Subject: Robot vacuum and mop for our web shop

Hello,

We sell household goods online only. We want our own lidar robot that vacuums and mops in one pass, together with its charging dock. We expect to sell 50,000 a year. Returns eat our margin: units broken in the parcel, robots stuck on thresholds, and brushes full of hair that the owner can't get out.

It should pass under furniture with 110 mm of room and between chair legs 400 mm apart. Empty, it should weigh no more than 4.5 kg. It has to cross door thresholds of 20 mm, stop at stairs and travel at 0.25 m/s or more.

We will advertise 2,700 Pa of suction and 1.8 hours on one charge at medium suction. Please give it room for at least 500 ml of dust and 300 ml of water. Filling it must not put water on the electronics, and it must not wet the floor while it stands still.

The dock may take up 220 x 150 mm of floor and stand 100 mm high. We already buy a 24 V, 1.2 A mains adapter with a 5.5 x 2.1 mm plug, and the dock must work from that. A full charge may take 6 hours.

Each set travels singly by parcel, so in its carton it must survive drops from 80 cm. The battery needs its UN 38.3 transport report, and the robot must stay switched off on the way. Owners should be able to take out the main brush, the filters and the mop cloth by hand.

Our aim is a factory cost of 95 dollars for robot and dock together, without the adapter. How and where things are made is up to you.

Regards,
Product manager, home appliances

---

**What the robot has to carry**

Robot and contents come to 3.8 + 0.45 = 4.25 kg, or 42 N. I estimate 9 N on a front caster when empty, which leaves 14 N on each drive wheel. The contents sit about 105 mm behind the axle and 60 to the right; the caster's roller touches the floor 126 mm ahead. Filling therefore takes 4.4 x 105 / 126 = 3.7 N off the caster, which stays down, and raises the wheels to about 17 N on the left and 19 on the right.

**Design decisions**

1. **The lidar looks over its own body.** Sunk under the lid it would save height, but the wheel housings rise to 71 mm and would block its view. A turret scans at 84.6 mm, above the lid at 77, and ends at 98. It stands 52 mm ahead of the centre, where its motor can hang down between the battery's bay and the brush chamber.

2. **Dust and water share one pull-out container.**
   - Stacked, each room would be under 25 mm high, and the filters alone take 16. They lie side by side.
   - A filler in the robot's deck would be simpler to reach, but spills would run inside. This filler is in the container's roof, under the deck, so the container must be drawn out to be filled.
   - Smoked polycarbonate shows the levels. An ultrasonic shear joint closes the tank.

3. **Eight cells lie ahead of the axle.**
   - The pack holds 14.4 V x 5.2 Ah = 75 Wh. At an estimated 41 W that is 1.83 hours; four cells would give half.
   - One flat layer would cover about 100 cm² of floor. Two layers make a block 38 x 38 x 135 mm and cover 51.
   - Its 0.4 kg, 91 mm ahead of the axle, puts 2.8 N on the caster.

4. **The wheels keep hold on a threshold.**
   - With fixed wheels, a belly 9.5 mm up on a 15 mm sill would lift the tyres 5.5 mm off the floor. Each wheel sits on an arm that drops 28 degrees, or 30 mm.
   - The arm's spring pulls 11 N, 48 mm above the pivot: 11 x 48 / 61 = 8.7 N at the tyre, and the module's own weight adds about 1. That is less than the 14 N that the wheel carries, so the body stays on its stops.
   - The gear case is the arm, in glass-filled nylon.

5. **The hair has a way out.** The main roller has a crowned square at one end and a bearing cap at the other. The guard swings open at two tabs and the roller tilts out. The wheel hub's sleeve overlaps its bearing boss to keep hair from the axle.

6. **The brush floats and the container slides, yet the air path stays tight.** A fixed brush would need only a plain duct, but couldn't follow carpet. This one floats 6 mm up and 2 mm down. A soft bellows with one fold joins it to a fixed plate, and its lip seals on the container's door.

7. **The mop stops dripping when the robot stops.** A wick needs no motor but keeps wetting the floor. A small peristaltic pump feeds four outlets through equally long channels. Three pairs of magnets hold the mop plate and its studs take the drag.

8. **The front half feels, and the floor sensors watch for stairs.** The bumper moves 4 mm and trips its switches after about 1.4. Six fall sensors look down: two at the nose, two beside the wheels and two behind them. With the first four alone, the wheels would reach an edge before any sensor when the robot backs out of its dock, and it could drop onto someone below. The blower pushes the left one of the rear pair 32 mm further out than the right. The bumper's lower strip has one round screw hole and five slots with 1.1 mm of room each way, because two long mouldings never shrink quite alike.

9. **Two contacts are enough for the dock.** A charger in the dock would need further contacts for the battery's temperature. The charger is in the robot and gives the battery up to 1.15 A x 16.8 V = 19 W, which leaves room for losses within the adapter's 29. The dock switches 24 V on only when it finds the robot.

10. **The parcel is a load case.** Ribs brace the turret's screw bosses, and foam squeezed into a 0.8 mm gap holds the battery. The power rocker lies in a well, inside the body's circle. Lid, top shell and bumper are PC-ABS.

**What the drives need and give**

- **Wheels:** lifting 19 N over a 15 mm edge takes 19 N x 27.7 mm = 0.53 N m. A 370-size motor through 51:1 gives 0.65 at its current limit and 0.2 continuously, at 0.30 m/s. From the weight alone, the inner bronze bush carries about 23 N on 6 x 4 mm, or 1.0 MPa.
- **Main brush:** a 385-size motor through 6.4:1 gives 0.042 N m at 1,250 rpm and 0.26 at its peak, or 14 N at the blade tips.
- **Side brushes:** 43:1 gives 0.04 N m at 140 rpm, or 0.5 N at the tips, 85 mm out. They sweep 3 mm beyond the body's side. To hold the cost aim, these drives share the wheels' motor size, pinion and fine gear.
- **Lidar:** a small motor and round belt turn the head at 300 rpm on one 6805 ball bearing.

**Making it at 50,000 a year**

- Body, container and dock: injection moulded in ABS, PC-ABS or PC, mostly with 0.6 degrees of draft. Gear cases: moulded in nylon or acetal.
- Gears: moulded in acetal and nylon. The compound gears are gated in a sunken well, so that the stub can't rub.
- Motor pinions: turned and hobbed brass. Wheel axles: cold headed.
- Leaf spring, charging pads and dock contacts: stamped strip.
- Bellows, buffer strip and fill plug: moulded rubber. Flat seals: die cut.
- Bought: motors, lidar, blower, pump, battery pack, sensors, switches, bearings, HEPA cartridge, bristles and screws.

**Leads**

- Most of the robot's leads start at sockets round the main board's edge.
- Each wheel's lead lies in a bow over its well, and the bumper's cables have loops of slack.
- The pump gets its current through two spring contacts, so the container has no cable to the robot.
- The lidar's head is supplied by induction.

**Assembly**

1. Fit the fall sensors, charging pads, speaker, caster, leaf spring, side drives and bumper switches to the chassis.
2. Click in the wheel modules from below. Fit lift switches and springs.
3. Fit grille, blower, main board, lidar, board shield and switch panel. Slide in the container.
4. Close the top shell with eight screws from below. Add turret cover, buttons and lid.
5. Fit brush head and battery from below. Draw out the container to button in the bellows, then fit the bottom cover, roller and guard.
6. Hang the bumper, and add its lower strip and the side brushes. Build the dock.

For service, the lid prises off; turret cover and lidar then lift out and the wheel springs unhook. With the side brushes unscrewed, six screws free the bottom cover below the battery.

**Check against the brief**

- Height under 110 mm: met, 98.
- Gap of 400 mm: met, 350 over the body and 356 over the turning bristles.
- Mass under 4.5 kg: met, 3.8 empty.
- Threshold of 20 mm: **missed**. The nose's ramp ends 15.8 mm up, so about 15 is the limit. At the same slope, a ramp for 20 would start 29 mm behind the nose, among the caster's housing and the bumper's guide pegs. Before release it must be lengthened so, with those parts, the nose's fall sensors and the lower strip's top edge, now 17 mm up, rearranged round it. The climb is then to be tested, as it takes 19 N x 30.3 mm = 0.58 N m of the wheels' 0.65. The model doesn't have this change yet: it still has the ramp that ends 15.8 mm up.
- Speed of 0.25 m/s: met, 0.30 at rated load.
- Stairs: going ahead, the nose's sensors see an edge 23 mm before the caster reaches it, but the stop worked out below needs 31. Before release the robot must react within 23 ms, or those sensors move forward; then it is to be tested on dark and glossy floors. In reverse, the rear sensors see an edge at least 44 mm before the wheels reach it. The wheel motors' continuous torque slows the robot with 2 x 0.2 / 0.033 = 12 N, which stops 4.25 kg from 0.30 m/s in 16 mm. An assumed 50 ms to react adds 15, so it needs 31 of the 44; whether it does stop in time is to be tested on the same floors.
- Suction of 2,700 Pa: the blower's rating, so filters and ducts leave less at the floor. If the advertised figure is meant there, the blower must be stronger; to be asked of the buyer, and to be tested at the floor.
- 1.8 hours: 1.83 with new cells, if the estimated 41 W holds; to be tested, and medium suction set to suit. An aged pack will fall short, so the buyer must say whether the claim may be for new cells.
- Dust 500 ml, water 300 ml: estimated at 550 beside the filters and 350; to be tested by filling.
- Dry electronics when filling: the filler is outside the body by then, but a wet container pushed home, or one filled half drawn, is to be tested.
- No wetting at rest: not shown. The pump stops, but the damp cloth stays on the floor. The mop needs a lift, as a mat at the dock wouldn't help where the robot pauses elsewhere, and then a test.
- Dock: met, 185 x 125 x 78 mm without the adapter's plug.
- Adapter: met, the socket is 5.5 x 2.1 mm and charging takes 19 of its 29 W before losses.
- Charge within 6 hours: 5.2 / 1.15 = 4.5 hours plus the slow end; to be tested.
- Carton drop and UN 38.3: to be tested. The carton and its cushions aren't in the model yet and must be designed first.
- Switched off in transit: the rocker cuts all drives, but lies only just inside the wall's circle; to be tested in its packing.
- Brush, filters and cloth out by hand: met, by the guard's two tabs, the filter holder's pull tab and the cloth's hook-and-loop tape. The side brushes need a screwdriver.
- Cost of 95 dollars: not costed; quotes are needed before release. One motor size for four drives, shared gears and a dock without a charger serve it.

Two further points stay open. The rear has no bumper, so a knock in reverse isn't felt: it needs a switch, or a stop when the wheels turn but the lidar sees no movement, as at their current limit they slip before they stall. The wheels have no brake, so how the motors hold the robot on a slope must be worked out.

design.py (build123d, millimetres) builds the pieces and their assembly, and ends with product, the parts list, where each made piece names the folder of its shop programs. Its other words: bodies: what moves as one, the first standing still; joins: how the copies of a body hold; joints: a tree, each at 0 in the pose drawn; stops: copies that meet at the end of a range; couples: gears, screws, belts and cables; followers: pushed along until they touch; rolls: how it runs on the floor; springs: their two ends; cables: drawn only; order: each copy with the way it comes from, and how far; show: about six seconds of the product at work; along: threaded on before the wire is fixed; beside: lies by the product; bends: pressed aside as the other moves; limbs: a latch, tab or flap that bends as part of its piece; yearly: how many are made in a year; spec: the ratings, loads, sizes and flows of such a product; drives: what moves each axis; tools: tool points with their payload. Part 1 of 5:

FILE: design.py
"""Round lidar robot vacuum and mop with its charging dock. The nose points to -x and the robot's left is -y; angles round it count from the tail."""
import math

from build123d import *


SIDES = (-1, 1)  # left, right
DRAFT = 0.6  # degrees, on every moulded wall
WALL, SKIN, RIB = 3, 2.3, 2  # the chassis's housings, the outer wall, ribs
PILOT, CLEAR, BOSS = 2.3, 3.2, 6.2  # for a 2.9 thread-forming screw
SMALL_PILOT, SMALL_CLEAR, SMALL_BOSS = 1.75, 2.4, 4.8  # for a 2.2 thread-forming screw
HEAD, SUNK = 1.9, 0.1  # a thread-forming screw's head, in diameters; how deep a countersunk one lies
WAFER_D, WAFER_H = 4.5, 0.8  # the thin flat head of a 2.2 thread-forming screw
LEAD_IN, PRESS = 0.4, 0.03  # at the mouth of a seat; a pinion's bore is so much under its motor's shaft

# Body
BUMPER_R, REAR_R, FRONT_R = 175, 173.7, 164.5  # bumper, rear wall, wall behind the bumper
UNDER, FLOOR = 12, 15  # the chassis floor's two faces
REAR_SEAM, FRONT_SEAM = 19, 27  # where the top shell stands on the chassis
SHOULDER, RING_TOP = 72, 76  # foot and top of the chamfered rim
DECK, DECK_TOP, LID_TOP = 71.5, 74, 77
LID_R = 161
REAR_START, BUMPER_END = 3, -2.5  # x on both sides of the bumper gap
LID_TAB_ANGLE, LID_TAB_W = 81, 7
LID_HOOKS = [(x, s * y) for x, y in ((-114, 103), (122, 95)) for s in SIDES]
HOOK_W, HOOK_T, HOOK_BARB, HOOK_CATCH = 8, 1.4, 0.6, 66.5
PILLAR_TOP = 59  # where the shell's bosses meet the chassis
PILLARS = [(x, s * y) for x, y in ((-123, 89), (-83, 129), (22, 156)) for s in SIDES]
SHELL_SCREWS = PILLARS + [(34, s * 60) for s in SIDES]
COVER_Z, COVER_BOSS_TOP = 9.5, 23.2  # bottom cover
COVER_SCREWS = [(x, s * y) for x, y in ((-119, 62), (-58, 66), (-74, 139)) for s in SIDES]

# Turret and buttons
TURRET_X, TURRET_R, TURRET_TOP, TURRET_FOOT = -52, 37.5, 98, 69.6
TURRET_WELL_R, TURRET_CHAMFER = 39.5, 3.4
SCAN_Z, SCAN_H, POST_HALF_ANGLE = 84.6, 8.2, 2.7  # scanning slots and the posts between them
SCAN_ANGLES = (0, 120, 240)
TURRET_FLANGE_R, TURRET_FLANGE_TOP, TURRET_EAR_R = 39.6, 71.8, 44.5
DISC_D, DISC_T = 67, 0.5
PAD_X, PAD_W, PAD_L = -130, 23, 48
BUTTON_D, BUTTON_Y, BUTTON_TRAVEL = 15, 13, 0.25
BUTTON_PLAY, PAD_FLANGE = 0.4, 1.2  # under the pad, so that no button is held down; under the lid

# Bumper
BUMPER_SEAM, BUMPER_FOOT, BUMPER_IN, BUMPER_TRAVEL = 17, 9.6, 171.8, 4
RAMP_X, RAMP_ANGLE, RAMP_IN = -158, 20, 169  # the nose's underside rises from here, and rides up a 15 mm sill
LIP_R = 163.3  # the top lip's edge, about the middle of the bumper's ends
WINDOW_IN, WINDOW_OUT = 173.6, 175.2  # at z = 0; they lean with the draft
WINDOW_LOW, WINDOW_TOP, WINDOW_DROP, WINDOW_END, WINDOW_STEP = 28, 54, 21, -35, -52
BUFFER_LOW, BUFFER_TOP, BUFFER_END, BUFFER_IN, BUFFER_OUT = 20.5, 26.5, -57, 174, 176.3
STRIP_SCREW_R, STRIP_SCREW_ANGLES = 170.8, [180 + s * a for a in (32, 58, 83) for s in SIDES]
STRIP_FLOAT, STRIP_SEAT = 1.1, BUMPER_FOOT + WAFER_H + SUNK  # a screw's room each way in its slot; where its head bears
GUIDE_X, GUIDE_Y, GUIDE_D = -141, 56, 6  # pegs that guide the bumper and stop it in front
SHELF_Z, SHELF_Y, SHELF_END = FRONT_SEAM + 0.2, 160, -12  # shelves on which it rides on the chassis's rim
EYE_Z, EYE_ANGLES = 43, [180 + s * a for a in (12, 36, 66) for s in SIDES]  # infrared pairs behind the window
HOMING_ANGLES = [180 - s * 3.5 for s in SIDES]  # receivers for the dock's beacons
LEAF_T, LEAF_W, LEAF_SPAN, LEAF_ROOT, LEAF_ANGLE = 0.4, 6, 44, 7, 2
LEAF_Z, LEAF_SEAT, LEAF_SCREW_X = 32, 45, -150
BUMP_SWITCH_X, BUMP_SWITCH_Y, BUMP_SWITCH_Z, FINGER_W = -135, 71, 31, 2.8

# Lever detector switch 12.8 x 6.5 x 5.8 with wiping contacts, measured from the middle between its holes
SWITCH_PITCH, SWITCH_T, SWITCH_PILOT = 6.5, 5.8, 1.35
LEVER_HINGE, LEVER_L, LEVER_LIFT, LEVER_SWING, LEVER_TIP = (-5.4, 5.3), 10.8, 25, 23, 4.8
LEVER_PRESSED = 6.1  # its tip stands free at 10, switches at 8.7 +-0.8, and may go down to 5.8

# Side panels
PANEL_ANGLE, PANEL_HALF, PANEL_TOP, PANEL_LEAN = 63.3, 30.6, 46.5, 0.9
VENT_ROWS, VENT_TOP, VENT_STEP, VENT_H = 5, 42, 4.5, 2
VENT_FROM, VENT_TO, VENT_BAR = -24.5, 7.6, 1.9
VENT_PATTERN = ((5, 7.6), (6, 6.8))  # slots and their pitch, row and row about; the field's edges shorten the end ones
EXHAUST, EXHAUST_SEAT, EXHAUST_GAP = (VENT_FROM, 12.6, 23, 43), 166.5, 2.8  # the chamber behind all the slots, its rim, and the room for its foam
ROCKER_U, ROCKER_Z, ROCKER_SEAT = 15, 33, 168.5  # power switch
ROCKER_WELL_W, ROCKER_WELL_H, ROCKER_WALL, ROCKER_FLOOR = 14, 17, 1.7, 1.9  # the well that it lies in
PANEL_BACK, PANEL_FOOT, PANEL_FLANGE = REAR_R - 4.2, FLOOR + 0.3, 2  # a panel's flange stands in a groove of the chassis

# Gears: 20 degree involute; pinions are shifted out and their wheels in
FINE, COARSE, SHIFT, BACKLASH = 0.5, 0.8, 0.3, 0.14  # modules; backlash as a share of the module
PINION_TEETH, GEAR_TEETH, FINAL_TEETH, ROLLER_TEETH = 12, 42, 50, 22
GEAR_W, FINE_PINION_W, COARSE_PINION_W, FINAL_W = 3, 3.7, 7.5, 6.5
PIN_D, PIN_BORE, PIN_HOLE, PIN_BOSS, PIN_SHOULDER = 2, 2.15, 1.94, 4.4, 0.6
FINE_CENTRES = FINE * (PINION_TEETH + GEAR_TEETH) / 2
CASE_WALL, GEAR_PLAY = 2, 0.3
FIRST_LEVEL = CASE_WALL + GEAR_PLAY
PINION_L = 3.8
GATE_AT, GATE_WELL_D, GATE_WELL_H = (5, 0), 4, 0.6  # the gate's stub stays below a compound gear's face

# Motors: can diameter, length, boss diameter, boss height, shaft, shaft length, screw circle radius, screw
MOTOR_370 = (24.4, 30.8, 6.4, 1.6, 2, 7, 8.5, 3)
MOTOR_385 = (27.7, 37.8, 10, 2, 2.3, 12, 8, 2.5)
MOTOR_300 = (24.4, 12.3, 6, 1.2, 2, 8, 8.5, 2)

# Wheel modules. Arm coordinates: origin on the axle, X to the tail, Y up, Z outboard.
TYRE_R, TYRE_W, RIM_R, TREAD_BLOCKS = 33, 16, 27.5, 24
ARM_Y, ARM_SPLIT, ARM_INSIDE, ARM_TOP = 124, 12, 16.6, 18.6
ARM_SLOPE, ARM_DROP = 170, 28  # direction of the gear train; swing
PIVOT = (-61, -13)
PIVOT_D, PIVOT_L, PIVOT_IN, PIVOT_NIBS = 4, 70, 77.5, 3.6  # the pin clicks in between two nibs at each end
FINAL_CENTRES = COARSE * (PINION_TEETH + FINAL_TEETH) / 2
ARM_STATIONS = (FINAL_CENTRES, FINAL_CENTRES + FINE_CENTRES, FINAL_CENTRES + 2 * FINE_CENTRES)  # second gear, first gear, motor
ARM_BIG_R, ARM_SMALL_R = 23.4, 14
ARM_EARS = [(-17, 25.6), (-27, -16.6), (25.2, 0)]
HORN_FRONT, HORN_BACK, SPRING_Y, SPRING_Z, SPRING_END = -52, -47, 134, 68, 26
SPRING_WIRE, SPRING_D, SPRING_COILS, SPRING_FREE = 0.7, 6, 52, 46
AXLE_D, AXLE_HEX, AXLE_SQUARE, AXLE_HEAD, AXLE_NECK, AXLE_TIP = 5.96, 9, 4.2, 11.7, -8.4, -13.2
AXLE_THREAD, AXLE_TAPPED, AXLE_DRILL, AXLE_DRILLED, HUB_SEAT, RIDGE_Z = 2.5, 5.5, 2.05, 7, -14.8, -6
BUSH_D, BUSH_L, BUSH_LEVELS = 10, 4, (-8, 5.4)
WELL_IN, WELL_OUT, WELL_MOTOR_IN = 105, 144.2, 84.5
WELL_FRONT, WELL_STEP, WELL_NOSE, WELL_BACK, WELL_LOW, WELL_HIGH = -67.5, -28.3, -24, 36.5, 58, 68
ARM_STOP_Z = 58.5
LIFT_FINGER_R, LIFT_FINGER_LEAN, LIFT_SWITCH_Y, LIFT_SWITCH_Z = 49.6, 25, 122, 61.8  # the finger leans so far back when the wheel hangs

# Caster
CASTER_X, CASTER_TRAIL, CASTER_ROLLER_R, CASTER_ROLLER_W = -135, 9, 11, 14
DOME_R, DOME_Z, STEM_D, STEM_L, STEM_FOOT, STEM_TOP = 22, 33.5, 4, 30, 26.5, 54  # the steel stem runs in the chassis from DOME_Z to STEM_TOP
CLIP_GROOVE, CLIP_D, CLIP_T, CLIP_Z = 3.2, 7, 0.6, STEM_TOP + 0.2  # E-clip DIN 6799

# Main brush. Gear case coordinates: origin on the roller, X to the tail, Y up, Z to the left.
ROLLER_X, ROLLER_R, ROLLER_HALF, CORE_R, FLANGE_R = 22, 19, 80, 12, 15
TROUGH_R, TROUGH_HALF = 21, 81.5
FLOAT_X, FLOAT_ANGLE, FLOAT_DROP, TRUNNION_D, APRON_HALF = -36, 6, 2, 6, 56  # it floats 6 mm up and 2 mm down
MOUTH_HALF, MOUTH_LOW, MOUTH_TOP = 33, 27, 42
CHAMBER_FRONT, CHAMBER_BACK, CHAMBER_HALF, CHAMBER_Z, CHAMBER_HUMP, CHAMBER_GAP = -26, 48.5, 102.5, 56, 62.5, 66
BRUSH_MOTOR = (-28, 25.5)
BRUSH_CASE_IN = 13.2
BRUSH_EARS = [(7, 25.5), (-25.6, 4.5)]
LATCH_Y, LATCH_W, CLAW_Y, CLAW_W = 24, 14, 50, 6  # the guard has two latches in front and two claws behind
DRIVE_SQUARE, DRIVE_L, DRIVE_CROWN, ROLLER_TILT = 6.5, 5, 12, 7  # the square is crowned, so that the roller tilts out of its socket
COLLAR_X, COLLAR_T, COLLAR_HALF, COLLAR_NECK = 53, 2, 43.5, 0.9  # the chassis's plate that holds the far end of the bellows
BRUSH_PLUG, PLUG_L, PLUG_W = (8, -25), 10, 7  # the motor's socket, in the chamber's roof

# Side brushes. Case coordinates: origin under the case on the output, Y outboard.
SIDE_X, SIDE_Y, SIDE_INSIDE, SIDE_LOBE_R = -97, 93, 13.2, 13.4
SIDE_EARS = [(-14.8, -8), (14.8, -8), (0, 28.4)]
SIDE_SHAFT_D, SIDE_SQUARE, SIDE_HUB_Z, SIDE_HUB_TOP, SIDE_HUB_R = 7, 4.6, 5.8, 11.5, 12  # the hubs clear the dock's plate
SIDE_REACH, SIDE_ARMS = 85, 2  # the bristles pass the body's side by 3

# Lidar, blower, battery, sensors, board
LIDAR_Z, LIDAR_MOTOR, LIDAR_HEAD_R, BELT_Z, BELT_D = 63, (0, -48), 32, 68.5, 1.5
HEAD_PULLEY_R, MOTOR_PULLEY_R = 27.5, 5.5
LIDAR_SCREWS = [(x, s * 30) for x in (-82, -20) for s in SIDES]
BLOWER_X, BLOWER_Y, BLOWER_Z, BLOWER_H, BLOWER_R, BLOWER_AIM = 75, -110, 24, 18, 31, -PANEL_ANGLE
BLOWER_EAR_R, BLOWER_EAR_ANGLES, BLOWER_INLET_R = 37, (48, 218), 13
BATTERY_X, BATTERY_W, BATTERY_L, BATTERY_ROOF = -91, 38, 135, 50.8  # eight 18650 cells
BATTERY_BAY = (-110.8, -71.2, -68.3, 76)
CLIFF_PLACES = [(x, s * y, s * a) for x, y, a in ((-149, 34, 77), (-24, 153.5, 0)) for s in SIDES] + [(47, -147, 27), (44, 115, 90)]  # at the nose, beside the wheels and behind them
CLIFF_L, CLIFF_W = 18, 7
CONTACT_X, CONTACT_Y, CONTACT_W, CONTACT_T, CONTACT_Z, CONTACT_SEAT, CONTACT_SCREW_X = -131, 41, 14, 0.8, 10.2, 23, -118.5
BOARD_Z, BOARD_T = 59, 1.6
BOARD_SCREWS = [(x, s * y) for x, y in ((-128, 60), (-92, 52)) for s in SIDES]
SHIELD_TOP, SHIELD_T, SHIELD_HEM = 71, 1.3, 68
TACT_H = 9.5
SPEAKER_X, SPEAKER_Y = 54, 146.5

# Container: a dust chamber of 600 ml with its filters, and 350 ml of water
BIN_R, BIN_LOW, BIN_SPLIT, BIN_BAND, BIN_TOP = 173.2, 9.5, 42.5, 47, 62.2
NOTCH_HALF, NOTCH_TOP, NOTCH_R = 132.8, 62.7, 7
BIN_WALL, BIN_FRONT, BIN_LEFT, BIN_RIGHT, BIN_WING, BIN_DIVIDER = 1.8, 51.5, -71, 129.6, 112, 38
BIN_RAIL, BIN_TRAVEL = 40.5, 130
WELD_LIP, WELD_DEPTH, FLASH_TRAP = 0.9, 1.5, 0.4  # the shear joint round the tank
DOOR_X, DOOR_RIM, DOOR_TOP, DOOR_HINGE_Y, DOOR_PIN_D, DOOR_SWING, BIN_STEP = 57, 60, 60.8, 47.6, 3, 110, 52  # the dust chamber's front opens
DOOR_STRAP, DOOR_STRAP_Y = 1, 15  # the door is so much thicker from here to its hinge, for a push against its stop
DOOR_CATCH_X, DOOR_CATCH_Z, DOOR_CATCH_W, DOOR_CATCH_T, DOOR_BARB, DOOR_CATCH_SWING = 71, 53, 10, 1.3, 0.7, 4
PUMP_ROOM_X, PUMP_ROOM_Y, PUMP_X, PUMP_Y, PUMP_W, PUMP_H = 75.4, 101, 65.5, 116.5, 16, 37
DRIP_X, DRIP_Y, HOSE_D, HOSE_HOLE, HOSE_BEND, HOSE_WELL_Z = 68.5, 104.8, 2.5, 5, 10, 47
HATCH, HATCH_T, HATCH_SCREWS = (53.5, 89.5, 100.4, 126.2), 1.6, [(56.4, 103.4), (83, 119)]  # over the pump
FILTER = (72, 116, -54, 30)  # the filter holder's outside
FILTER_LOW, FILTER_SEAT, FILTER_FLANGE, FILTER_CATCH, FILTER_TAB_Y = 46, 60.4, 2.8, 51, -40
FILL_X, FILL_Y, FILL_D, FILL_SEAT, TETHER_L = 122, 76, 16, 60.2, 28
TAB_W, TAB_L, FINGER_WELL, FINGER_WELL_Z = 12, 12, 18, 54  # pull tabs, and the wells under their tips
CATCH_X, CATCH_Z, CATCH_PIN_D, CATCH_HALF, CATCH_SWING = 141, 57.9, 3, 13, 5.5  # the latch's pivot
CATCH_T, CATCH_PAD_Z, CATCH_SPRING_X, CATCH_FLOOR, CATCH_SCREW_Y = 2, 44.5, 150.3, 47.5, 19
NICHE_X, GRIP_LOW, KEEPER_X = 155, 29, REAR_R - 4  # a thumb goes in over the latch, a finger under the grip
PINS_Y, PINS_HALF, PINS_Z = 114, 6, 36.5  # the pump's spring contacts
MOP_NOSE, MOP_FRONT, MOP_R, MOP_HALF, MOP_Z, CLOTH_T = 52, 64, 158, 118, 3, 3
MOP_STUDS, STUD_D, STUD_TOP, STUD_CONE, MAGNET_D, MAGNET_T = [(94, -45), (94, 85), (142, 15)], 10, 14, 1.4, 6, 2
OUTLET_PITCH, CHANNEL_PITCH, CHANNEL_W = 50, 7, 2
TAPE_X, TAPE_W, TAPE_L, TAPE_T, TAPE_SUNK = (72.5, 125), 14, 160, 1.2, 0.8  # hook-and-loop tape for the cloth
DUCT_Z, SPOUT_Z, ROOF_T = 64.4, 47.2, 2.4

# Dock. Its origin lies under the middle of the tower.
DOCK_AT = (-320, 450, 0)
DOCK_HALF, DOCK_FRONT, DOCK_BACK, DOCK_TOP, DOCK_SEAM = 92.5, -104, 21, 78, 35
TOWER_L, TOWER_W = 174.5, 40
PLATE_Z, PLATE_EDGE, PLATE_KNEE, DOCK_FOOT, DOCK_WALL = 7.5, 3.4, -50, 1, 2.4
CASTER_NOTCH, CASTER_NOTCH_END, NOTCH_FLARE = 43, -54, 28
ISLAND_W, ISLAND_FRONT, ISLAND_BACK, ISLAND_Z = 16, -82, -56, 8.5
DOCK_LAMPS = [((0, 0), 5.5), ((20, 6), 3.5)]
DOCK_SOCKETS = (49, 18)  # under the board: from the adapter, to the contacts
BOARD_PEG_D, CONTACT_PEG_D, TIGHT = 1.5, 2.5, 0.09  # locating pegs, a tight fit in their holes
SPRING_CONTACT_W, SPRING_CONTACT_T, SPRING_CONTACT_R, SPRING_CONTACT_TOP = 8, 0.3, 1.5, 13
FULCRUM_Y, JACK_D = -43, 8  # the contacts bend from here: 1 N each under the robot's pads
DOCK_PILLAR_X, DOCK_BOARD_Z, JACK_Z, SOLE_T = 62, 54, 14.5, 1.8
BEACON_PITCH, BEACON_Y, VANE_T = 8, 3, 2.6  # left, middle and right beacon, with a vane between each two
SOLDER_EYE_D, SOLDER_EYE_Y = 1.4, 2.5  # in each contact's tail
DOCK_SCREWS = [(s * x, y) for x, y in ((CONTACT_Y, -8), (73, -10)) for s in SIDES]
DOCK_FEET = [(s * 76, y) for y in (-24, -74) for s in SIDES]


# ---- Sketches and features that the pieces share ----

def polar(r, angle, about=(0, 0)):
    return about[0] + r * math.cos(math.radians(angle)), about[1] + r * math.sin(math.radians(angle))


def bearing_to(start, end):
    return math.degrees(math.atan2(end[1] - start[1], end[0] - start[0]))


def outline(points, r=0):
    """A polygon. A third number in a point, or r, rounds that corner."""
    face = Face(Wire.make_polygon([p[:2] for p in points]))
    for p in points:
        if radius := p[2] if len(p) > 2 else r:
            face = face.fillet_2d(radius, [face.vertices().sort_by_distance((*p[:2], 0))[0]])
    return face


def rect(x0, x1, y0, y1, r=0):
    (x0, x1), (y0, y1) = sorted((x0, x1)), sorted((y0, y1))
    return outline([(x0, y0), (x1, y0), (x1, y1), (x0, y1)], r)


def centred(length, width, at=(0, 0), r=0):
    return rect(at[0] - length / 2, at[0] + length / 2, at[1] - width / 2, at[1] + width / 2, r)


def disc(d, at=(0, 0)):
    return Face(Wire.make_circle(d / 2, Plane((*at, 0))))


def hexagon(across):
    return outline([polar(across / math.sqrt(3), a) for a in range(0, 360, 60)])


def lobes(*circles):
    """The taut outline round circles (centre, radius), given anticlockwise."""
    normals = [bearing_to(a, b) - math.degrees(math.acos((ra - rb) / math.dist(a, b))) for (a, ra), (b, rb) in zip(circles, circles[1:] + circles[:1])]
    edges = []
    for k, (centre, r) in enumerate(circles):
        start, end, (ahead, r_ahead) = normals[k - 1], normals[k], circles[(k + 1) % len(circles)]
        edges.append(Edge.make_three_point_arc(polar(r, start, centre), polar(r, start + (end - start) % 360 / 2, centre), polar(r, end, centre)))
        edges.append(Edge.make_line(polar(r, end, centre), polar(r_ahead, end, ahead)))
    return Face(Wire(edges))


def stadium(length, width, at=(0, 0)):
    return lobes(*[((at[0] + s * (length - width) / 2, at[1]), width / 2) for s in SIDES])


def common(first, second):
    return first.intersect(second).faces()[0]


def prism(sketch, z0, z1):
    return Solid.extrude(Pos(Z=z0) * sketch, (0, 0, z1 - z0))


def drafted(sketch, z0, z1, taper=DRAFT):
    """The sketch at z0, extruded to z1 and narrowing on the way."""
    solid = prism(sketch, z0, z1)
    return solid.draft([f for f in solid.faces() if abs(f.normal_at().Z) < 0.5], Plane((0, 0, z0), z_dir=(0, 0, z1 - z0)), taper)


def along_x(sketch, x0, x1):
    """Extrudes a sketch in (y, z)."""
    return Plane.YZ * prism(sketch, x0, x1)


def along_y(sketch, y0, y1):
    """Extrudes a sketch in (x, z)."""
    return Plane.XZ * prism(sketch, -y0, -y1)


def slab(x0, x1, y0, y1, z0, z1):
    return prism(rect(x0, x1, y0, y1), z0, z1)


def posts(places, d, z0, z1):
    return [drafted(disc(d, at), z0, z1) for at in places]


def pins(places, d, z0, z1):
    return [prism(disc(d, at), z0, z1) for at in places]


def countersinks(places, d, z, way=1):
    """For screws of that size, in a face that looks down (way 1) or up (way -1)."""
    r = HEAD * d / 2 + SUNK
    return [Solid.make_cone(r, d / 2, r - d / 2, Plane((*at, z), z_dir=(0, 0, way))) for at in places]


def lead_ins(places, d, z, way, size=LEAD_IN):
    """Chamfers the mouths of holes that run from z up (way 1) or down (way -1)."""
    return [Solid.make_cone(d / 2 + size, d / 2 - size / 4, 1.25 * size, Plane((*at, z), z_dir=(0, 0, way))) for at in places]


def flared(sketch_of, z, way):
    """The same for a socket of any outline; sketch_of gives that outline, wider by so much on each side."""
    return drafted(sketch_of(LEAD_IN), z, z + way * 1.25 * LEAD_IN, 45)


def pin_seats(places, tops):
    """A gear's pin is pressed in at the top of its boss, down to a shoulder."""
    return [solid for at, top in zip(places, tops) for solid in (*pins([at], PIN_HOLE, PIN_SHOULDER, top), *pins([at], PIN_HOLE - 0.7, 0, top), *lead_ins([at], PIN_HOLE, top, -1, 0.3))]


def rod(d, z0, z1):
    return prism(disc(d), z0, z1)


def turned(profile, start=0, angle=360):
    """Revolves a profile in (r, z) about z."""
    return Rot(Z=start) * Solid.revolve(Plane.XZ * outline(profile), angle, Axis.Z)


def blended(sections):
    """Ruled through sketches, each given with its height."""
    return Solid.make_loft([Pos(Z=z) * sketch.outer_wire() for sketch, z in sections], ruled=True)


def cut(solids):
    add(solids, mode=Mode.SUBTRACT)


def within(first, second):
    return first.intersect(second).solids()[0]


def flipped(points, s):
    return [(p[0], s * p[1], *p[2:]) for p in points]


def toothed(module, teeth, shift):
    """The outline of a spur gear, with a tooth on +x."""
    pitch, pressure = module * teeth / 2, math.radians(20)
    base, tip, root = pitch * math.cos(pressure), pitch + module * (1 + shift), pitch - module * (1.25 - shift)

    def half(r):
        roll = math.acos(min(base / r, 1))
        return math.degrees((math.pi / 2 + 2 * shift * math.tan(pressure) - BACKLASH) / teeth + math.tan(pressure) - pressure - math.tan(roll) + roll)

    flank, edges = (root, (max(root, base) + tip) / 2, tip), []
    for a in (360 * k / teeth for k in range(teeth)):
        edges += [Edge.make_three_point_arc(*[polar(r, a - half(r)) for r in flank]), Edge.make_line(polar(tip, a - half(tip)), polar(tip, a + half(tip))),
                  Edge.make_three_point_arc(*[polar(r, a + half(r)) for r in flank[::-1]]), Edge.make_line(polar(root, a + half(root)), polar(root, a + 360 / teeth - half(root)))]
    return Face(Wire(edges))


def meshed(turn, teeth, at, mate_teeth, mate_at):
    """How far a gear is turned that meshes with one which is turned by turn."""
    way = bearing_to(at, mate_at)
    return way + 180 + 180 / mate_teeth - (turn - way) * teeth / mate_teeth


def strip(points, thickness, radius):
    """The section of a bent strip along its middle line, with that inside radius at each bend."""
    left, right = [], []
    for k, p in enumerate(points):
        before, after = bearing_to(points[max(k - 1, 0)], points[max(k, 1)]), bearing_to(points[min(k, len(points) - 2)], points[min(k + 1, len(points) - 1)])
        bend = (after - before + 180) % 360 - 180
        for side, s in ((left, 1), (right, -1)):
            corner = polar(s * thickness / 2 / math.cos(math.radians(bend / 2)), before + bend / 2 + 90, p)
            side.append((*corner, (radius + thickness * (s * bend < 0)) * (abs(bend) > 0.1)))
    return outline(left + right[::-1])


# ---- Chassis, shell and covers ----

def rear_plan(inset=0):
    """The rear half of the body, with the rounded corners at the bumper gap."""
    plan = common(disc(2 * (REAR_R - inset)), rect(REAR_START + inset, 200, -200, 200))
    return plan.fillet_2d(4.5 - inset, plan.vertices().group_by(Axis.X)[0])


def well_plans(s, by=0):
    """A wheel well: the low room for the motor and the high one for the tyre."""
    step, inner, outer = WELL_STEP + by - 0.1, WELL_IN - by + 0.2, WELL_OUT + by - 0.2
    low = [(WELL_FRONT - by, WELL_MOTOR_IN - by), (step, WELL_MOTOR_IN - by), (step, inner), (WELL_NOSE + 4, inner), (WELL_NOSE + 4, outer), (WELL_FRONT - by, outer, 3 + by)]
    return outline(flipped(low, s)), rect(WELL_NOSE - by, WELL_BACK + by, s * (WELL_IN - by), s * (WELL_OUT + by), 2 + by)


def finger_stop(z):
    """Where an arm's finger stands at that height when the wheel hangs."""
    return PIVOT_X + (z - PIVOT_Z) * math.tan(math.radians(LIFT_FINGER_LEAN)), z


def spring_slots():
    """For each arm's spring, horn and finger. The finger's slot ends in the arm's lower stop."""
    front, low = WELL_FRONT + 0.6, WELL_LOW - 2
    finger_way = outline([(front, low), finger_stop(low), finger_stop(DECK), (front, DECK)])
    return [slab(front, SPRING_END, s * (SPRING_Y - 4.5), s * (SPRING_Y + 4.5), low, DECK) + along_y(finger_way, s * (ARM_Y - 1), s * (SPRING_Y - 4.5)) for s in SIDES]


def chamber_plan(by=0):
    """The brush chamber; its ends are shorter, beside the wheels."""
    half = [(CHAMBER_FRONT - by, CHAMBER_HALF + by), (WELL_BACK + by + 0.3, CHAMBER_HALF + by), (WELL_BACK + by + 0.3, 85.2 + by), (CHAMBER_BACK + by, 85.2 + by, 2 + by)]
    return outline(half + flipped(half, -1)[::-1])


def chamber_gap():
    """The brush chamber is open toward the container; the bellows' plate hangs in the gap."""
    return drafted(rect(CHAMBER_BACK - 3, COLLAR_X + COLLAR_T + 1.4, -CHAMBER_GAP, CHAMBER_GAP), UNDER - 1, CHAMBER_Z)


def mouth_plan(by=0):
    """The air's way from the brush to the container."""
    return centred(2 * (MOUTH_HALF + by), MOUTH_TOP - MOUTH_LOW + 2 * by, r=3 + by)


MOUTH_Z = (MOUTH_LOW + MOUTH_TOP) / 2


def collar_window(reach=0):
    return Pos(Z=MOUTH_Z) * along_x(mouth_plan(COLLAR_NECK), COLLAR_X - 1, COLLAR_X + COLLAR_T + 1 + reach)


def spring_eyes():
    """A spring's hook goes through here and round the bridge in front of it."""
    return [prism(centred(3, 5, (SPRING_END + 4, s * SPRING_Y), 1), SPRING_Z - 1.5, WELL_HIGH + WALL) for s in SIDES]


def side_frame(s):
    return Location((SIDE_X, s * SIDE_Y, FLOOR), (0, 0, 90 - 90 * s))


def panel_frame(s):
    """X runs along a side panel, Y up and Z out of the body."""
    return Rot(Z=s * PANEL_ANGLE) * Plane.YZ.location


def switch_holes(x, y):
    return [(x, y + s * SWITCH_PITCH / 2) for s in SIDES]


BLOWER_EARS = [polar(BLOWER_EAR_R, a, (BLOWER_X, BLOWER_Y)) for a in BLOWER_EAR_ANGLES]
SIDE_SCREWS = [(SIDE_X + s * x, s * (SIDE_Y + y)) for s in SIDES for x, y in SIDE_EARS]
PIVOT_X, PIVOT_Z = PIVOT[0], TYRE_R + PIVOT[1]
LIFT_SWITCH_X = PIVOT_X + LIFT_FINGER_R * math.sin(math.radians(LIFT_FINGER_LEAN)) + LEVER_PRESSED
SWITCH_SEATS = [(x, s * y, z) for x, y, z in ((BUMP_SWITCH_X, BUMP_SWITCH_Y, BUMP_SWITCH_Z), (LIFT_SWITCH_X, LIFT_SWITCH_Y, LIFT_SWITCH_Z)) for s in SIDES]
FINGER_Y, FINGER_STOP = BUMP_SWITCH_Y - LEVER_TIP, BUMP_SWITCH_X - LEVER_PRESSED  # the bumper's fingers press the levers and land on ribs under them
TURRET_EARS = [polar(TURRET_EAR_R, a, (TURRET_X, 0)) for a in SCAN_ANGLES]
FLOOR_RIBS = [(-69.5, -27.5, y, y + RIB + 0.4, 42) for y in (10, 30, 50)] + [(-79, -69.5, 128, 130.4, 42), (20.8, 23.2, 146, 152, 42)]  # x from, to, y from, to, top
LEAD_CLIPS = [(x, y + s * 3.2) for x, y in ((0, 21), (-14, 58), (20, 76)) for s in SIDES]  # pairs of pegs that hold the leads


def pivot_nibs():
    """Side views of the two nibs under a pivot pin."""
    wall, tip, z = PIVOT_D / 2 + 0.1, PIVOT_NIBS / 2, PIVOT_Z - 0.95
    return [outline([(PIVOT_X + s * wall, z + 0.6), (PIVOT_X + s * tip, z), (PIVOT_X + s * wall, z - 2)]) for s in SIDES]


def gusset(at, z, ahead, astern):
    """A rib along x, from a roof at z up to the top of one of the turret's bosses."""
    x, y = at
    side_view = outline([(x - ahead - 0.2, z - 1), (x + astern, z - 1), (x + 2, TURRET_FOOT - 0.5), (x - min(ahead, 2), TURRET_FOOT - 0.5)])
    return within(along_y(side_view, y - RIB, y + RIB), drafted(centred(60, RIB + 0.2, at), z - 1, TURRET_FOOT))

def make_chassis():
    """Carries every module. Only its black rim shows."""
    x0, x1, y0, y1 = BATTERY_BAY
    battery_top, chamber_top, dome_top = BATTERY_ROOF + WALL, CHAMBER_Z + WALL, DOME_Z + WALL
    bay_left, bay_right, bay_front, bay_wing = BIN_LEFT - 3, BIN_RIGHT + 3.1, BIN_FRONT - 0.3, BIN_WING - 0.6
    caster, contact_screws, guide_way = [(CASTER_X, 0)], [(CONTACT_SCREW_X, s * CONTACT_Y) for s in SIDES], BUMPER_TRAVEL + 0.5
    (post_x, post_y), inner, outer = BOARD_SCREWS[1], FINGER_Y - FINGER_W / 2, FINGER_Y + FINGER_W / 2
    finger_rib = [(FINGER_STOP, inner), (BUMP_SWITCH_X - 0.5, inner), (post_x - 2.5, post_y), (post_x - 0.5, post_y + 2), (BUMP_SWITCH_X + 0.5, outer), (FINGER_STOP, outer)]  # braced on the board's post
    with BuildPart() as chassis:
        # floor and rim
        add(within(drafted(rear_plan(), FLOOR, UNDER, 3), turned([(0, UNDER), (REAR_R - 2.4, UNDER), (REAR_R + 0.6, FLOOR + 0.6), (0, FLOOR + 0.6)])))
        add(drafted(rear_plan(), FLOOR, REAR_SEAM))
        add(turned([(0, UNDER), (FRONT_R - 1.5, UNDER), (FRONT_R, FLOOR), (FRONT_R - 0.15, FRONT_SEAM), (0, FRONT_SEAM)]))
        cut(along_y(outline([(RAMP_X, UNDER), (-FRONT_R - 1, UNDER + 2.4), (-FRONT_R - 1, UNDER)]), -100, 100))  # carries on the bumper's ramp
        cut([drafted(rear_plan(SKIN), FRONT_SEAM + 1, FLOOR), drafted(disc(2 * (FRONT_R - 2.2)), FRONT_SEAM + 1, FLOOR)])
        # housings that stand on the floor
        add([drafted(rect(x0 - WALL, x1 + WALL, y0 - WALL, y1 + WALL, 4), FLOOR, battery_top), *posts(caster, 2 * (DOME_R + WALL), FLOOR, dome_top),
             drafted(chamber_plan(WALL + 0.2), FLOOR, chamber_top),
             drafted(rect(CHAMBER_FRONT - WALL - 0.2, 22, -CHAMBER_HALF - WALL - 0.2, -37), FLOOR, CHAMBER_HUMP + WALL),
             drafted(rect(FLOAT_X - 9, CHAMBER_FRONT, -APRON_HALF - 3.2, APRON_HALF + 3.2), FLOOR, 32.6),
             *[drafted(rect(FLOAT_X - 5.4, FLOAT_X + 5.4, s * APRON_HALF, s * (APRON_HALF + 9.4)), FLOOR, ROLLER_R + 5.6) for s in SIDES]])
        for s in SIDES:
            low, high = well_plans(s, WALL)
            add([drafted(low, FLOOR, WELL_LOW + WALL), drafted(high, FLOOR, WELL_HIGH + WALL), drafted(centred(8.6, PIVOT_L + 4.6, (PIVOT_X, s * (PIVOT_IN + PIVOT_L / 2))), FLOOR, PIVOT_Z + 4.3)])
        add(drafted(outline([(CHAMBER_BACK, bay_left - 2.8), (bay_wing - 2.8, bay_left - 2.8), (bay_wing - 2.8, -128), (bay_wing + 1, -128), (bay_wing + 1, 0), (100.6, bay_right), (100.6, bay_right + 2.8), (CHAMBER_BACK, bay_right + 2.8)]), FLOOR, PILLAR_TOP + 2))
        add([*posts(PILLARS, 13, FLOOR, PILLAR_TOP), *posts(caster, STEM_D + 5, DOME_Z, STEM_TOP)])
        add([drafted(rect(a, b, s * y0, s * y1), FLOOR, top) for a, b, y0, y1, top in FLOOR_RIBS for s in SIDES])
        # their rooms, open below
        cut([drafted(rect(x0, x1, y0, y1, 2), UNDER, BATTERY_ROOF), *posts(caster, 2 * DOME_R, UNDER, DOME_Z),
             drafted(chamber_plan(), UNDER, CHAMBER_Z), chamber_gap(),
             drafted(rect(CHAMBER_FRONT, 19.7, -CHAMBER_HALF, -39.3), UNDER, CHAMBER_HUMP),
             drafted(rect(FLOAT_X - 6.2, CHAMBER_FRONT + 2, -APRON_HALF - 0.6, APRON_HALF + 0.6), UNDER, 30),
             *posts(PILLARS, 8, UNDER, CHAMBER_Z)])
        cut(along_y(stadium(24, TRUNNION_D + 0.3).rotate(Axis.Z, 90).moved(Pos(FLOAT_X, ROLLER_R - 12 + TRUNNION_D / 2 + 0.15)), -APRON_HALF - 7, APRON_HALF + 7))  # seats of the brush frame
        for s in SIDES:
            low, high = well_plans(s)
            cut([drafted(low, UNDER, WELL_LOW), drafted(high, UNDER, WELL_HIGH),
                 along_y(stadium(24, PIVOT_D + 0.04).rotate(Axis.Z, 90).moved(Pos(PIVOT_X, PIVOT_Z - 12 + PIVOT_D / 2)), s * (PIVOT_IN - 0.2), s * (PIVOT_IN + PIVOT_L + 0.2))])
            add(drafted(rect(-8, 8, s * (ARM_Y + 1), s * (ARM_Y + 3.5)), WELL_HIGH + 0.5, ARM_STOP_Z))  # the arm's upper stop
            add(slab(SPRING_END, SPRING_END + 2.5, s * SPRING_Y - 3.5, s * SPRING_Y + 3.5, SPRING_Z - 1.5, WELL_HIGH))  # the spring's bridge
            add([along_y(nib, s * y0, s * y1) for nib in pivot_nibs() for y0, y1 in ((PIVOT_IN + 1, PIVOT_IN + 5), (WELL_OUT + 0.4, PIVOT_IN + PIVOT_L - 0.5))])
        cut([*spring_slots(), *spring_eyes(), *[slab(SPRING_END - 1, SPRING_END + 4, s * SPRING_Y - 2.5, s * SPRING_Y + 2.5, SPRING_Z + 1.5, DECK) for s in SIDES]])
        # bay of the container, with the ribs that its rails run on
        cut(drafted(outline([(bay_front, bay_left), (bay_wing, bay_left), (bay_wing, -190), (200, -190), (200, bay_right), (bay_front, bay_right)]), UNDER - 1, DECK, -DRAFT))
        add([drafted(centred(2.6, 3.6, (x, y)), UNDER, BIN_RAIL) for x in (64, 75, 86, 97) for y in (bay_left + 0.7, bay_right - 0.7)])
        add([slab(bay_front - 1, BIN_FRONT, y - 1, y + 1, UNDER, BIN_SPLIT) for y in (75, 98)])  # the container stops here
        cut(drafted(centred(8, 2 * PINS_HALF, (bay_front - 1, PINS_Y)), PINS_Z, DECK, -DRAFT))
        add([drafted(rect(CHAMBER_BACK, COLLAR_X + COLLAR_T + 0.25, -COLLAR_HALF, COLLAR_HALF), CHAMBER_Z, chamber_top),
             drafted(rect(COLLAR_X - 0.25, COLLAR_X + COLLAR_T + 0.25, -COLLAR_HALF, COLLAR_HALF), CHAMBER_Z, MOUTH_LOW - 6),
             *[drafted(rect(CHAMBER_BACK, COLLAR_X + 1, s * (COLLAR_HALF - 2.6), s * (COLLAR_HALF - 0.1)), CHAMBER_Z, MOUTH_LOW - 5) for s in SIDES]])  # plate for the bellows
        cut(collar_window())
        add(drafted(rect(BATTERY_X - 6, BATTERY_X - 6 + RIB, -y0 - 0.3, y1 + 1), BATTERY_ROOF + 1, UNDER))  # keeps the battery off its plug
        # bosses, pegs and pockets
        add([*posts(BOARD_SCREWS[:2], 9.4, FLOOR, BOARD_Z - 9), *posts(BOARD_SCREWS[:2], BOSS, BOARD_Z - 9, BOARD_Z), *posts(BOARD_SCREWS[2:], BOSS, battery_top - 1, BOARD_Z),
             *posts(LIDAR_SCREWS[:2], BOSS, battery_top - 1, LIDAR_Z), *posts(LIDAR_SCREWS[2:], BOSS, chamber_top - 1, LIDAR_Z), *posts(LIDAR_SCREWS[2:], BOSS, CHAMBER_Z, CHAMBER_Z - 1.6),
             *posts(TURRET_EARS[:1], SMALL_BOSS + 0.4, chamber_top - 1, TURRET_FOOT), *posts(TURRET_EARS[1:], SMALL_BOSS + 0.4, battery_top - 1, TURRET_FOOT),
             *posts(COVER_SCREWS, BOSS, FLOOR, COVER_BOSS_TOP), *posts(SIDE_SCREWS, BOSS, FLOOR, FLOOR + SIDE_INSIDE - 3), *posts(contact_screws, BOSS, FLOOR, CONTACT_SEAT),
             *posts(BLOWER_EARS, BOSS, FLOOR, BLOWER_Z - 1.5), *posts([(LEAF_SCREW_X, 0)], BOSS, dome_top - 1, LEAF_SEAT),
             *[drafted(centred(10, 2.2, (x, s * BUTTON_Y)), z - 1, BOARD_Z) for x, z in ((CASTER_X - 2, dome_top), (-100, battery_top)) for s in SIDES],  # under the buttons and sockets
             drafted(rect(-FRONT_R, -FRONT_R + 2.8, -LEAF_ROOT + 1, LEAF_ROOT - 1), FRONT_SEAM - 0.5, LEAF_SEAT - 1.8),
             drafted(rect(-FRONT_R + 1, -FRONT_R + 3.2, -LEAF_ROOT + 0.8, LEAF_ROOT - 0.8), FLOOR, FRONT_SEAM - 0.2),
             drafted(disc(23.6, (SPEAKER_X, SPEAKER_Y)), FLOOR, FLOOR + 3), *posts(LEAD_CLIPS, 2.4, chamber_top - 1, chamber_top + 6)])
        add([gusset(TURRET_EARS[0], chamber_top, 0, 15), *[gusset(at, battery_top, 16, 5.5) for at in TURRET_EARS[1:]]])  # take a knock on the turret
        add(posts(PILLARS, 10.8, PILLAR_TOP, PILLAR_TOP + 3))  # collars that lead the shell's bosses in
        cut([Solid.make_cone(BOSS / 2 + 0.15, BOSS / 2 + 0.9, 3, Plane((*at, PILLAR_TOP))) for at in PILLARS])
        for s in SIDES:
            add([Rot(Z=s * PANEL_ANGLE + a) * drafted(rect(PANEL_BACK - 2.4, PANEL_BACK - 0.35, -3, 3), FLOOR, REAR_SEAM + 1) for a in (-5, 5)])  # with the rim, the side panel's groove
            add([drafted(centred(4.4, 11.4, (BUMP_SWITCH_X, s * BUMP_SWITCH_Y)), FLOOR, BUMP_SWITCH_Z), prism(centred(4.4, 11.4, (LIFT_SWITCH_X, s * LIFT_SWITCH_Y)), WELL_LOW + 1, LIFT_SWITCH_Z),
                 drafted(outline(flipped(finger_rib, s)), BUMP_SWITCH_Z, FLOOR, -DRAFT)])
            add([Rot(Z=s * PANEL_ANGLE) * drafted(centred(4.4, 2.2, (164.3, u)), FLOOR, 40) for u in (-28, 28)])  # back the side panels
        for x, y, a in CLIFF_PLACES:
            place = Location((x, y, 0), (0, 0, a))
            add(place * drafted(centred(CLIFF_L + 3.6, CLIFF_W + 3.6), FLOOR, FLOOR + 6))
            cut([place * prism(centred(CLIFF_L + 0.2, CLIFF_W + 0.2), FLOOR, FLOOR + 7), place * prism(centred(CLIFF_L - 3, CLIFF_W - 2), UNDER, FLOOR)])
        cut([*pins(SHELL_SCREWS, CLEAR, CHAMBER_Z, PILLAR_TOP), *pins(LIDAR_SCREWS[:2], PILOT, battery_top - 1, LIDAR_Z),
             *posts(BOARD_SCREWS[:2], 5.6, UNDER, BOARD_Z - 11), *pins(BOARD_SCREWS, PILOT, BOARD_Z - 11, BOARD_Z), *pins(LIDAR_SCREWS[2:], PILOT, CHAMBER_Z - 2, LIDAR_Z),
             *pins(TURRET_EARS, SMALL_PILOT, TURRET_FOOT - 8.2, TURRET_FOOT), *[hole for x, y, z in SWITCH_SEATS for hole in pins(switch_holes(x, y), SWITCH_PILOT, z - 4.5, z)],
             *pins(COVER_SCREWS, PILOT, UNDER, COVER_BOSS_TOP), *pins(SIDE_SCREWS, PILOT, FLOOR, 30), *pins(contact_screws, PILOT, UNDER + 1.5, CONTACT_SEAT),
             *pins(BLOWER_EARS, PILOT, UNDER + 1.5, BLOWER_Z), *pins([(LEAF_SCREW_X, 0)], PILOT, DOME_Z + 1.5, LEAF_SEAT), *pins(caster, STEM_D + 0.2, DOME_Z, STEM_TOP), *lead_ins(caster, STEM_D + 0.2, DOME_Z, 1),
             *pins([(SPEAKER_X, SPEAKER_Y)], 20.1, FLOOR, FLOOR + 3), *pins([(SPEAKER_X, SPEAKER_Y)] + [polar(5.2, a, (SPEAKER_X, SPEAKER_Y)) for a in range(0, 360, 60)], 3, UNDER, FLOOR),
             prism(centred(14, 7, (-81, 71.5), 2), BATTERY_ROOF, battery_top), prism(centred(PLUG_L + 0.2, PLUG_W + 0.2, BRUSH_PLUG), CHAMBER_Z, chamber_top)])  # for the battery's lead and the brush's socket
        for s in SIDES:
            cut([*pins([(SIDE_X, s * SIDE_Y)], SIDE_SHAFT_D + 4.8, UNDER, FLOOR), prism(centred(CONTACT_W + 1.6, CONTACT_W + 1, (CONTACT_X, s * CONTACT_Y), 1), UNDER, FLOOR),
                 prism(stadium(GUIDE_D + guide_way, GUIDE_D, (GUIDE_X + guide_way / 2, s * GUIDE_Y)), UNDER, FLOOR),
                 prism(centred(16, 9, (-57, s * 90), 3), WELL_LOW, WELL_LOW + WALL)])  # way for the wheel lead
    return chassis.part


def panel_outline(by=0, foot=REAR_SEAM):
    half = PANEL_HALF + by
    return outline([(-half, foot), (half, foot), (half - PANEL_LEAN, PANEL_TOP + by, 2.5 + by), (PANEL_LEAN - half, PANEL_TOP + by, 2.5 + by)])


def bin_notch(inset=0):
    half, top, r = NOTCH_HALF - inset, NOTCH_TOP - inset, NOTCH_R - inset
    return outline([(-half + 0.6, top, r), (-half, 0), (half, 0), (half - 0.6, top, r)])


def shell_notches():
    """All that is cut from the top shell's lower edge."""
    return [prism(common(disc(2 * FRONT_R + 1.4), rect(-200, REAR_START + 4, -200, 200)), REAR_SEAM, FRONT_SEAM),
            along_x(bin_notch(), 100, 180), *[panel_frame(s) * prism(panel_outline(), 162, 178) for s in SIDES],
            drafted(rect(-170, -158, -LEAF_ROOT - 1, LEAF_ROOT + 1), FRONT_SEAM - 1, LEAF_SEAT + 3),  # leaf spring
            *[drafted(centred(18, 7, (-148, s * FINGER_Y)), FRONT_SEAM - 1, BUMP_SWITCH_Z + 7) for s in SIDES],  # bumper fingers
            *[drafted(rect(-50, SHELF_END + BUMPER_TRAVEL + 1, s * 152, s * 166), FRONT_SEAM - 1, SHELF_Z + 2.2) for s in SIDES],  # its shelves, with room to skew at a hit from the side
            drafted(rect(-166, -144, 38, 64), FRONT_SEAM - 1, DECK - 4.5)]  # its plug goes in here


def lid_tabs(by=0):
    return [Rot(Z=s * LID_TAB_ANGLE) * prism(rect(LID_R - 2, LID_R + 1.6 + by, -LID_TAB_W / 2 - by, LID_TAB_W / 2 + by), DECK_TOP, RING_TOP + 0.1) for s in SIDES]


BUTTONS = [(PAD_X, s * BUTTON_Y) for s in SIDES]
PAD_PEGS = [(PAD_X + s * 7.5, 0) for s in SIDES]
DUCT_PEGS = [(130, s * 72) for s in SIDES]


def lidar_plans(by=0):
    return rect(-35 - by, 37 + by, -35 - by, 35 + by, 5 + by), lobes((LIDAR_MOTOR, 13.5 + by), ((0, -15), 19 + by))


def turret_ears(by=0):
    tip = TURRET_EAR_R + 2.7 + by
    return [Rot(Z=a) * outline([(TURRET_R - 1, -6.5 - by), (tip, -2.4 - by, 2), (tip, 2.4 + by, 2), (TURRET_R - 1, 6.5 + by)]) for a in SCAN_ANGLES]


def make_top_shell():
    """Deck, rear wall and the wall behind the bumper. With the lid off, turret cover and lidar lift out through the deck, and the wheel springs unhook"""
    with BuildPart() as shell:
        crown = [(0, 0), (180, 0), (180, SHOULDER - 3.6), (167, 75.3), (166.4, 75.3), (166.1, RING_TOP), (LID_R + 0.7, RING_TOP), (LID_R + 0.6, DECK_TOP), (0, DECK_TOP)]
        add(within(drafted(rear_plan(), REAR_SEAM, LID_TOP), turned(crown)))
        add(turned([(0, REAR_SEAM), (FRONT_R + 0.1, REAR_SEAM), (FRONT_R - 0.45, 69), (LID_R + 0.3, 72.9), (LID_R, DECK_TOP), (0, DECK_TOP)]))
        cut(within(drafted(rear_plan(SKIN), REAR_SEAM, LID_TOP), turned([(0, 0), (180, 0), (180, SHOULDER - 6.2), (165.5, 73.3), (164, 73.3), (162.6, DECK), (0, DECK)])))
        cut(turned([(0, REAR_SEAM), (FRONT_R - 2.2, REAR_SEAM), (FRONT_R - 2.75, 68.2), (159, DECK), (0, DECK)]))
        cut([*shell_notches(), *lid_tabs(0.15)])
        cut([turned([(REAR_R - SKIN - 1, REAR_SEAM), (REAR_R - SKIN + 0.6, REAR_SEAM), (REAR_R - SKIN - 1, REAR_SEAM + 4)], s * PANEL_ANGLE - 11.5, 23) for s in SIDES])  # leads the side panels in
        add([*posts(SHELL_SCREWS, BOSS + 0.3, DECK, PILLAR_TOP),
             *[drafted(rect(x, x + 1.5, -34, 98), DECK, DECK - 4) for x in (0, 22, 44)], *[drafted(rect(0.5, 45, y, y + 1.5), DECK, DECK - 3.8) for y in (-32, 10, 48, 94)],  # ribs
             *[drafted(centred(HOOK_W + 1, 1.8, (x, y + math.copysign(1.05, y))), DECK, HOOK_CATCH) for x, y in LID_HOOKS],
             slab(KEEPER_X, REAR_R - 2, -CATCH_HALF - 1, CATCH_HALF + 1, NOTCH_TOP, DECK)])  # the latch's keeper
        cut([*pins(SHELL_SCREWS, PILOT, PILLAR_TOP, DECK), *[Pos(TURRET_X) * prism(plan, DECK, DECK_TOP) for plan in (disc(2 * TURRET_WELL_R + 2.6), *lidar_plans(1), *turret_ears(0.6))],
             *[prism(rect(HORN_FRONT - 9, WELL_NOSE - 3, s * (LIFT_SWITCH_Y - 8), s * (SPRING_Y + 6), 4), DECK, DECK_TOP) for s in SIDES],  # hatches over each spring's hook and lift switch
             *pins(BUTTONS, BUTTON_D + 3, DECK, DECK_TOP), *pins(PAD_PEGS, 2.5, DECK, DECK_TOP), *pins(DUCT_PEGS, 3.2, DECK, DECK_TOP),
             *[prism(centred(HOOK_W + 0.6, 2.8, (x, y - math.copysign(1.25, y))), DECK, DECK_TOP) for x, y in LID_HOOKS]])
    return shell.part


def pad_outline(by=0):
    return Rot(Z=90) * stadium(PAD_L + 2 * by, PAD_W + 2 * by)


def make_lid():
    """Its four barbs slope both ways, so that it can be prised off at its tabs"""
    skirt = TURRET_FLANGE_TOP + 0.2
    with BuildPart() as lid:
        add(turned([(0, DECK_TOP), (LID_R, DECK_TOP), (LID_R - 0.03, LID_TOP - 0.7), (LID_R - 0.3, LID_TOP - 0.2), (LID_R - 0.9, LID_TOP), (0, LID_TOP)]))
        add([*lid_tabs(), *pins([(TURRET_X, 0)], 2 * TURRET_WELL_R + 1.8, skirt, DECK_TOP)])
        cut([Pos(TURRET_X) * turned([(0, skirt), (TURRET_WELL_R - 0.7, skirt), (TURRET_WELL_R - 0.6, LID_TOP - 0.8), (TURRET_WELL_R + 0.2, LID_TOP), (0, LID_TOP)]),
             Pos(PAD_X) * prism(pad_outline(0.2), DECK_TOP, LID_TOP), Pos(PAD_X) * prism(pad_outline(1.8), DECK_TOP, DECK_TOP + PAD_FLANGE)])
        barb = HOOK_CATCH - HOOK_BARB
        hook = [(0, DECK_TOP), (0, HOOK_CATCH), (HOOK_BARB, barb), (HOOK_BARB, barb - 0.3), (-0.4, barb - 2.3), (0.2 - HOOK_T, barb - 2.3), (-HOOK_T, DECK_TOP)]
        add([along_x(outline([(y + math.copysign(1, y) * u, z) for u, z in hook]), x - HOOK_W / 2, x + HOOK_W / 2) for x, y in LID_HOOKS])
    return lid.part


def scan_slot(angle):
    """One of the turret's three slots, with round ends."""
    half = 60 - POST_HALF_ANGLE - math.degrees(SCAN_H / 2 / TURRET_R)
    band = turned([(30, SCAN_Z - SCAN_H / 2 + 0.2), (45, SCAN_Z - SCAN_H / 2 - 0.2), (45, SCAN_Z + SCAN_H / 2 + 0.2), (30, SCAN_Z + SCAN_H / 2 - 0.2)], angle - half, 2 * half)
    return [band, *[Rot(Z=angle + s * half) * Solid.make_cone(SCAN_H / 2 - 0.5, SCAN_H / 2 + 0.05, 12, Plane((30, 0, SCAN_Z), z_dir=(1, 0, 0))) for s in SIDES]]


def make_turret_cover():
    r, top = TURRET_R, TURRET_TOP
    with BuildPart() as turret:
        add(turned([(0, top - DISC_T), (DISC_D / 2 + 0.1, top - DISC_T), (DISC_D / 2 + 0.1, top), (r - TURRET_CHAMFER, top), (r - 0.3, top - TURRET_CHAMFER, 1.5), (r, TURRET_FLANGE_TOP),
                    (TURRET_FLANGE_R, TURRET_FLANGE_TOP), (TURRET_FLANGE_R, TURRET_FOOT), (r - 2, TURRET_FOOT), (r - 2.3, top - 4.3), (r - 4.2, top - 2.4), (0, top - 2.4)]))
        for a in SCAN_ANGLES:
            cut(scan_slot(a))
        add([prism(ear, TURRET_FOOT, TURRET_FLANGE_TOP) for ear in turret_ears()])
        cut(pins([polar(TURRET_EAR_R, a) for a in SCAN_ANGLES], SMALL_CLEAR, TURRET_FOOT, TURRET_FLANGE_TOP))
    return turret.part


def make_turret_disc():
    with BuildPart() as plate:
        with BuildSketch():
            Circle(DISC_D / 2)
        extrude(amount=DISC_T)
    return plate.part


def make_button_pad():
    with BuildPart() as pad:
        extrude(pad_outline(), LID_TOP - DECK_TOP, dir=(0, 0, 1))
        chamfer(pad.edges().group_by(Axis.Z)[-1], 0.4)
        add([prism(pad_outline(1.5), 0, PAD_FLANGE), *pins([(x - PAD_X, y) for x, y in PAD_PEGS], 2.3, -2.4, 0)])
        cut(pins([(0, s * BUTTON_Y) for s in SIDES], BUTTON_D + 0.4, 0, 3))
    return pad.part


def make_button():
    r, top, foot = BUTTON_D / 2, LID_TOP - DECK_TOP + 0.1, BOARD_Z + BOARD_T + TACT_H - DECK_TOP
    with BuildPart() as button:
        add(turned([(0, top - 0.2), (r - 1.6, top - 0.2), (r - 1.2, top), (r, top, 0.4), (r + 0.04, -BUTTON_PLAY), (r + 1.1, -BUTTON_PLAY), (r + 1.1, -1.5), (r - 1.4, -1.5),
                    (r - 1.5, 1.2), (1.6, 1.2), (1.4, foot), (0, foot)]))
    return button.part


def panel_ring(r0, r1):
    return Rot(X=-90) * turned([(r0, 0), (r1, 0), (r1 - 0.87, 80), (r0 - 0.87, 80)], -120, 60)


def side_panel():
    """A curved panel with a flange behind the shell's wall, in the panel's own coordinates. The flange's top is bevelled for the shell."""
    face, top = REAR_R - 2.25, PANEL_TOP + PANEL_FLANGE
    bevel = Rot(X=-90) * turned([(face - 0.45, PANEL_TOP + 0.1), (face + 1, PANEL_TOP + 0.1), (face + 1, top + 0.2), (face - 1.6, top + 0.2)], -120, 60)
    flange = within(panel_ring(PANEL_BACK, face), drafted(panel_outline(PANEL_FLANGE, PANEL_FOOT), 165, 180)) - bevel
    return [within(panel_ring(REAR_R - 2.7, REAR_R + 0.15), drafted(panel_outline(-0.05), 165, 180)), flange]


def vent_slots():
    slots = []
    for row in range(VENT_ROWS):
        count, pitch = VENT_PATTERN[row % 2]
        for k in range(count):
            start = (VENT_FROM + VENT_TO + VENT_BAR - count * pitch) / 2 + k * pitch
            a, b = max(start, VENT_FROM), min(start + pitch - VENT_BAR, VENT_TO)
            slots.append(prism(centred(b - a, VENT_H, ((a + b) / 2, VENT_TOP - row * VENT_STEP), 0.4), 164, 178))
    return slots


def panel_pocket():
    return within(panel_ring(155, REAR_R - 2), prism(rect(-PANEL_HALF + 4, PANEL_HALF - 4, REAR_SEAM + 2, PANEL_TOP - 2), 150, 180))


def exhaust_plan(by=0):
    u0, u1, z0, z1 = EXHAUST
    return rect(u0 - by, u1 + by, z0 - by, z1 + by, 2)


def make_exhaust_grille():
    with BuildPart() as grille:
        add(side_panel())
        cut(panel_pocket())
        add(within(panel_ring(150, REAR_R - 1.5), drafted(exhaust_plan(2.3), EXHAUST_SEAT, 175, -DRAFT)))  # rim for the blower's foam
        cut([within(panel_ring(150, REAR_R - 2), drafted(exhaust_plan(0.7), EXHAUST_SEAT, 175)), *vent_slots()])
    return grille.part


def rocker_well(by=0):
    return centred(ROCKER_WELL_W + 2 * by, ROCKER_WELL_H + 2 * by, (ROCKER_U, ROCKER_Z), 1 + by)


def make_switch_panel():
    """The right-hand panel, with the cut-out of a 15 x 10.5 rocker switch. A well keeps the rocker inside the body's circle, where furniture can't press it"""
    with BuildPart() as panel:
        add(side_panel())
        cut(panel_pocket())
        add(within(panel_ring(150, REAR_R - 1.5), drafted(rocker_well(ROCKER_WALL), ROCKER_SEAT - ROCKER_FLOOR, 175, -DRAFT)))
        cut([drafted(rocker_well(), ROCKER_SEAT, 180, -DRAFT), prism(centred(8.5, 13.5, (ROCKER_U, ROCKER_Z)), 164, 180)])
    return panel.part
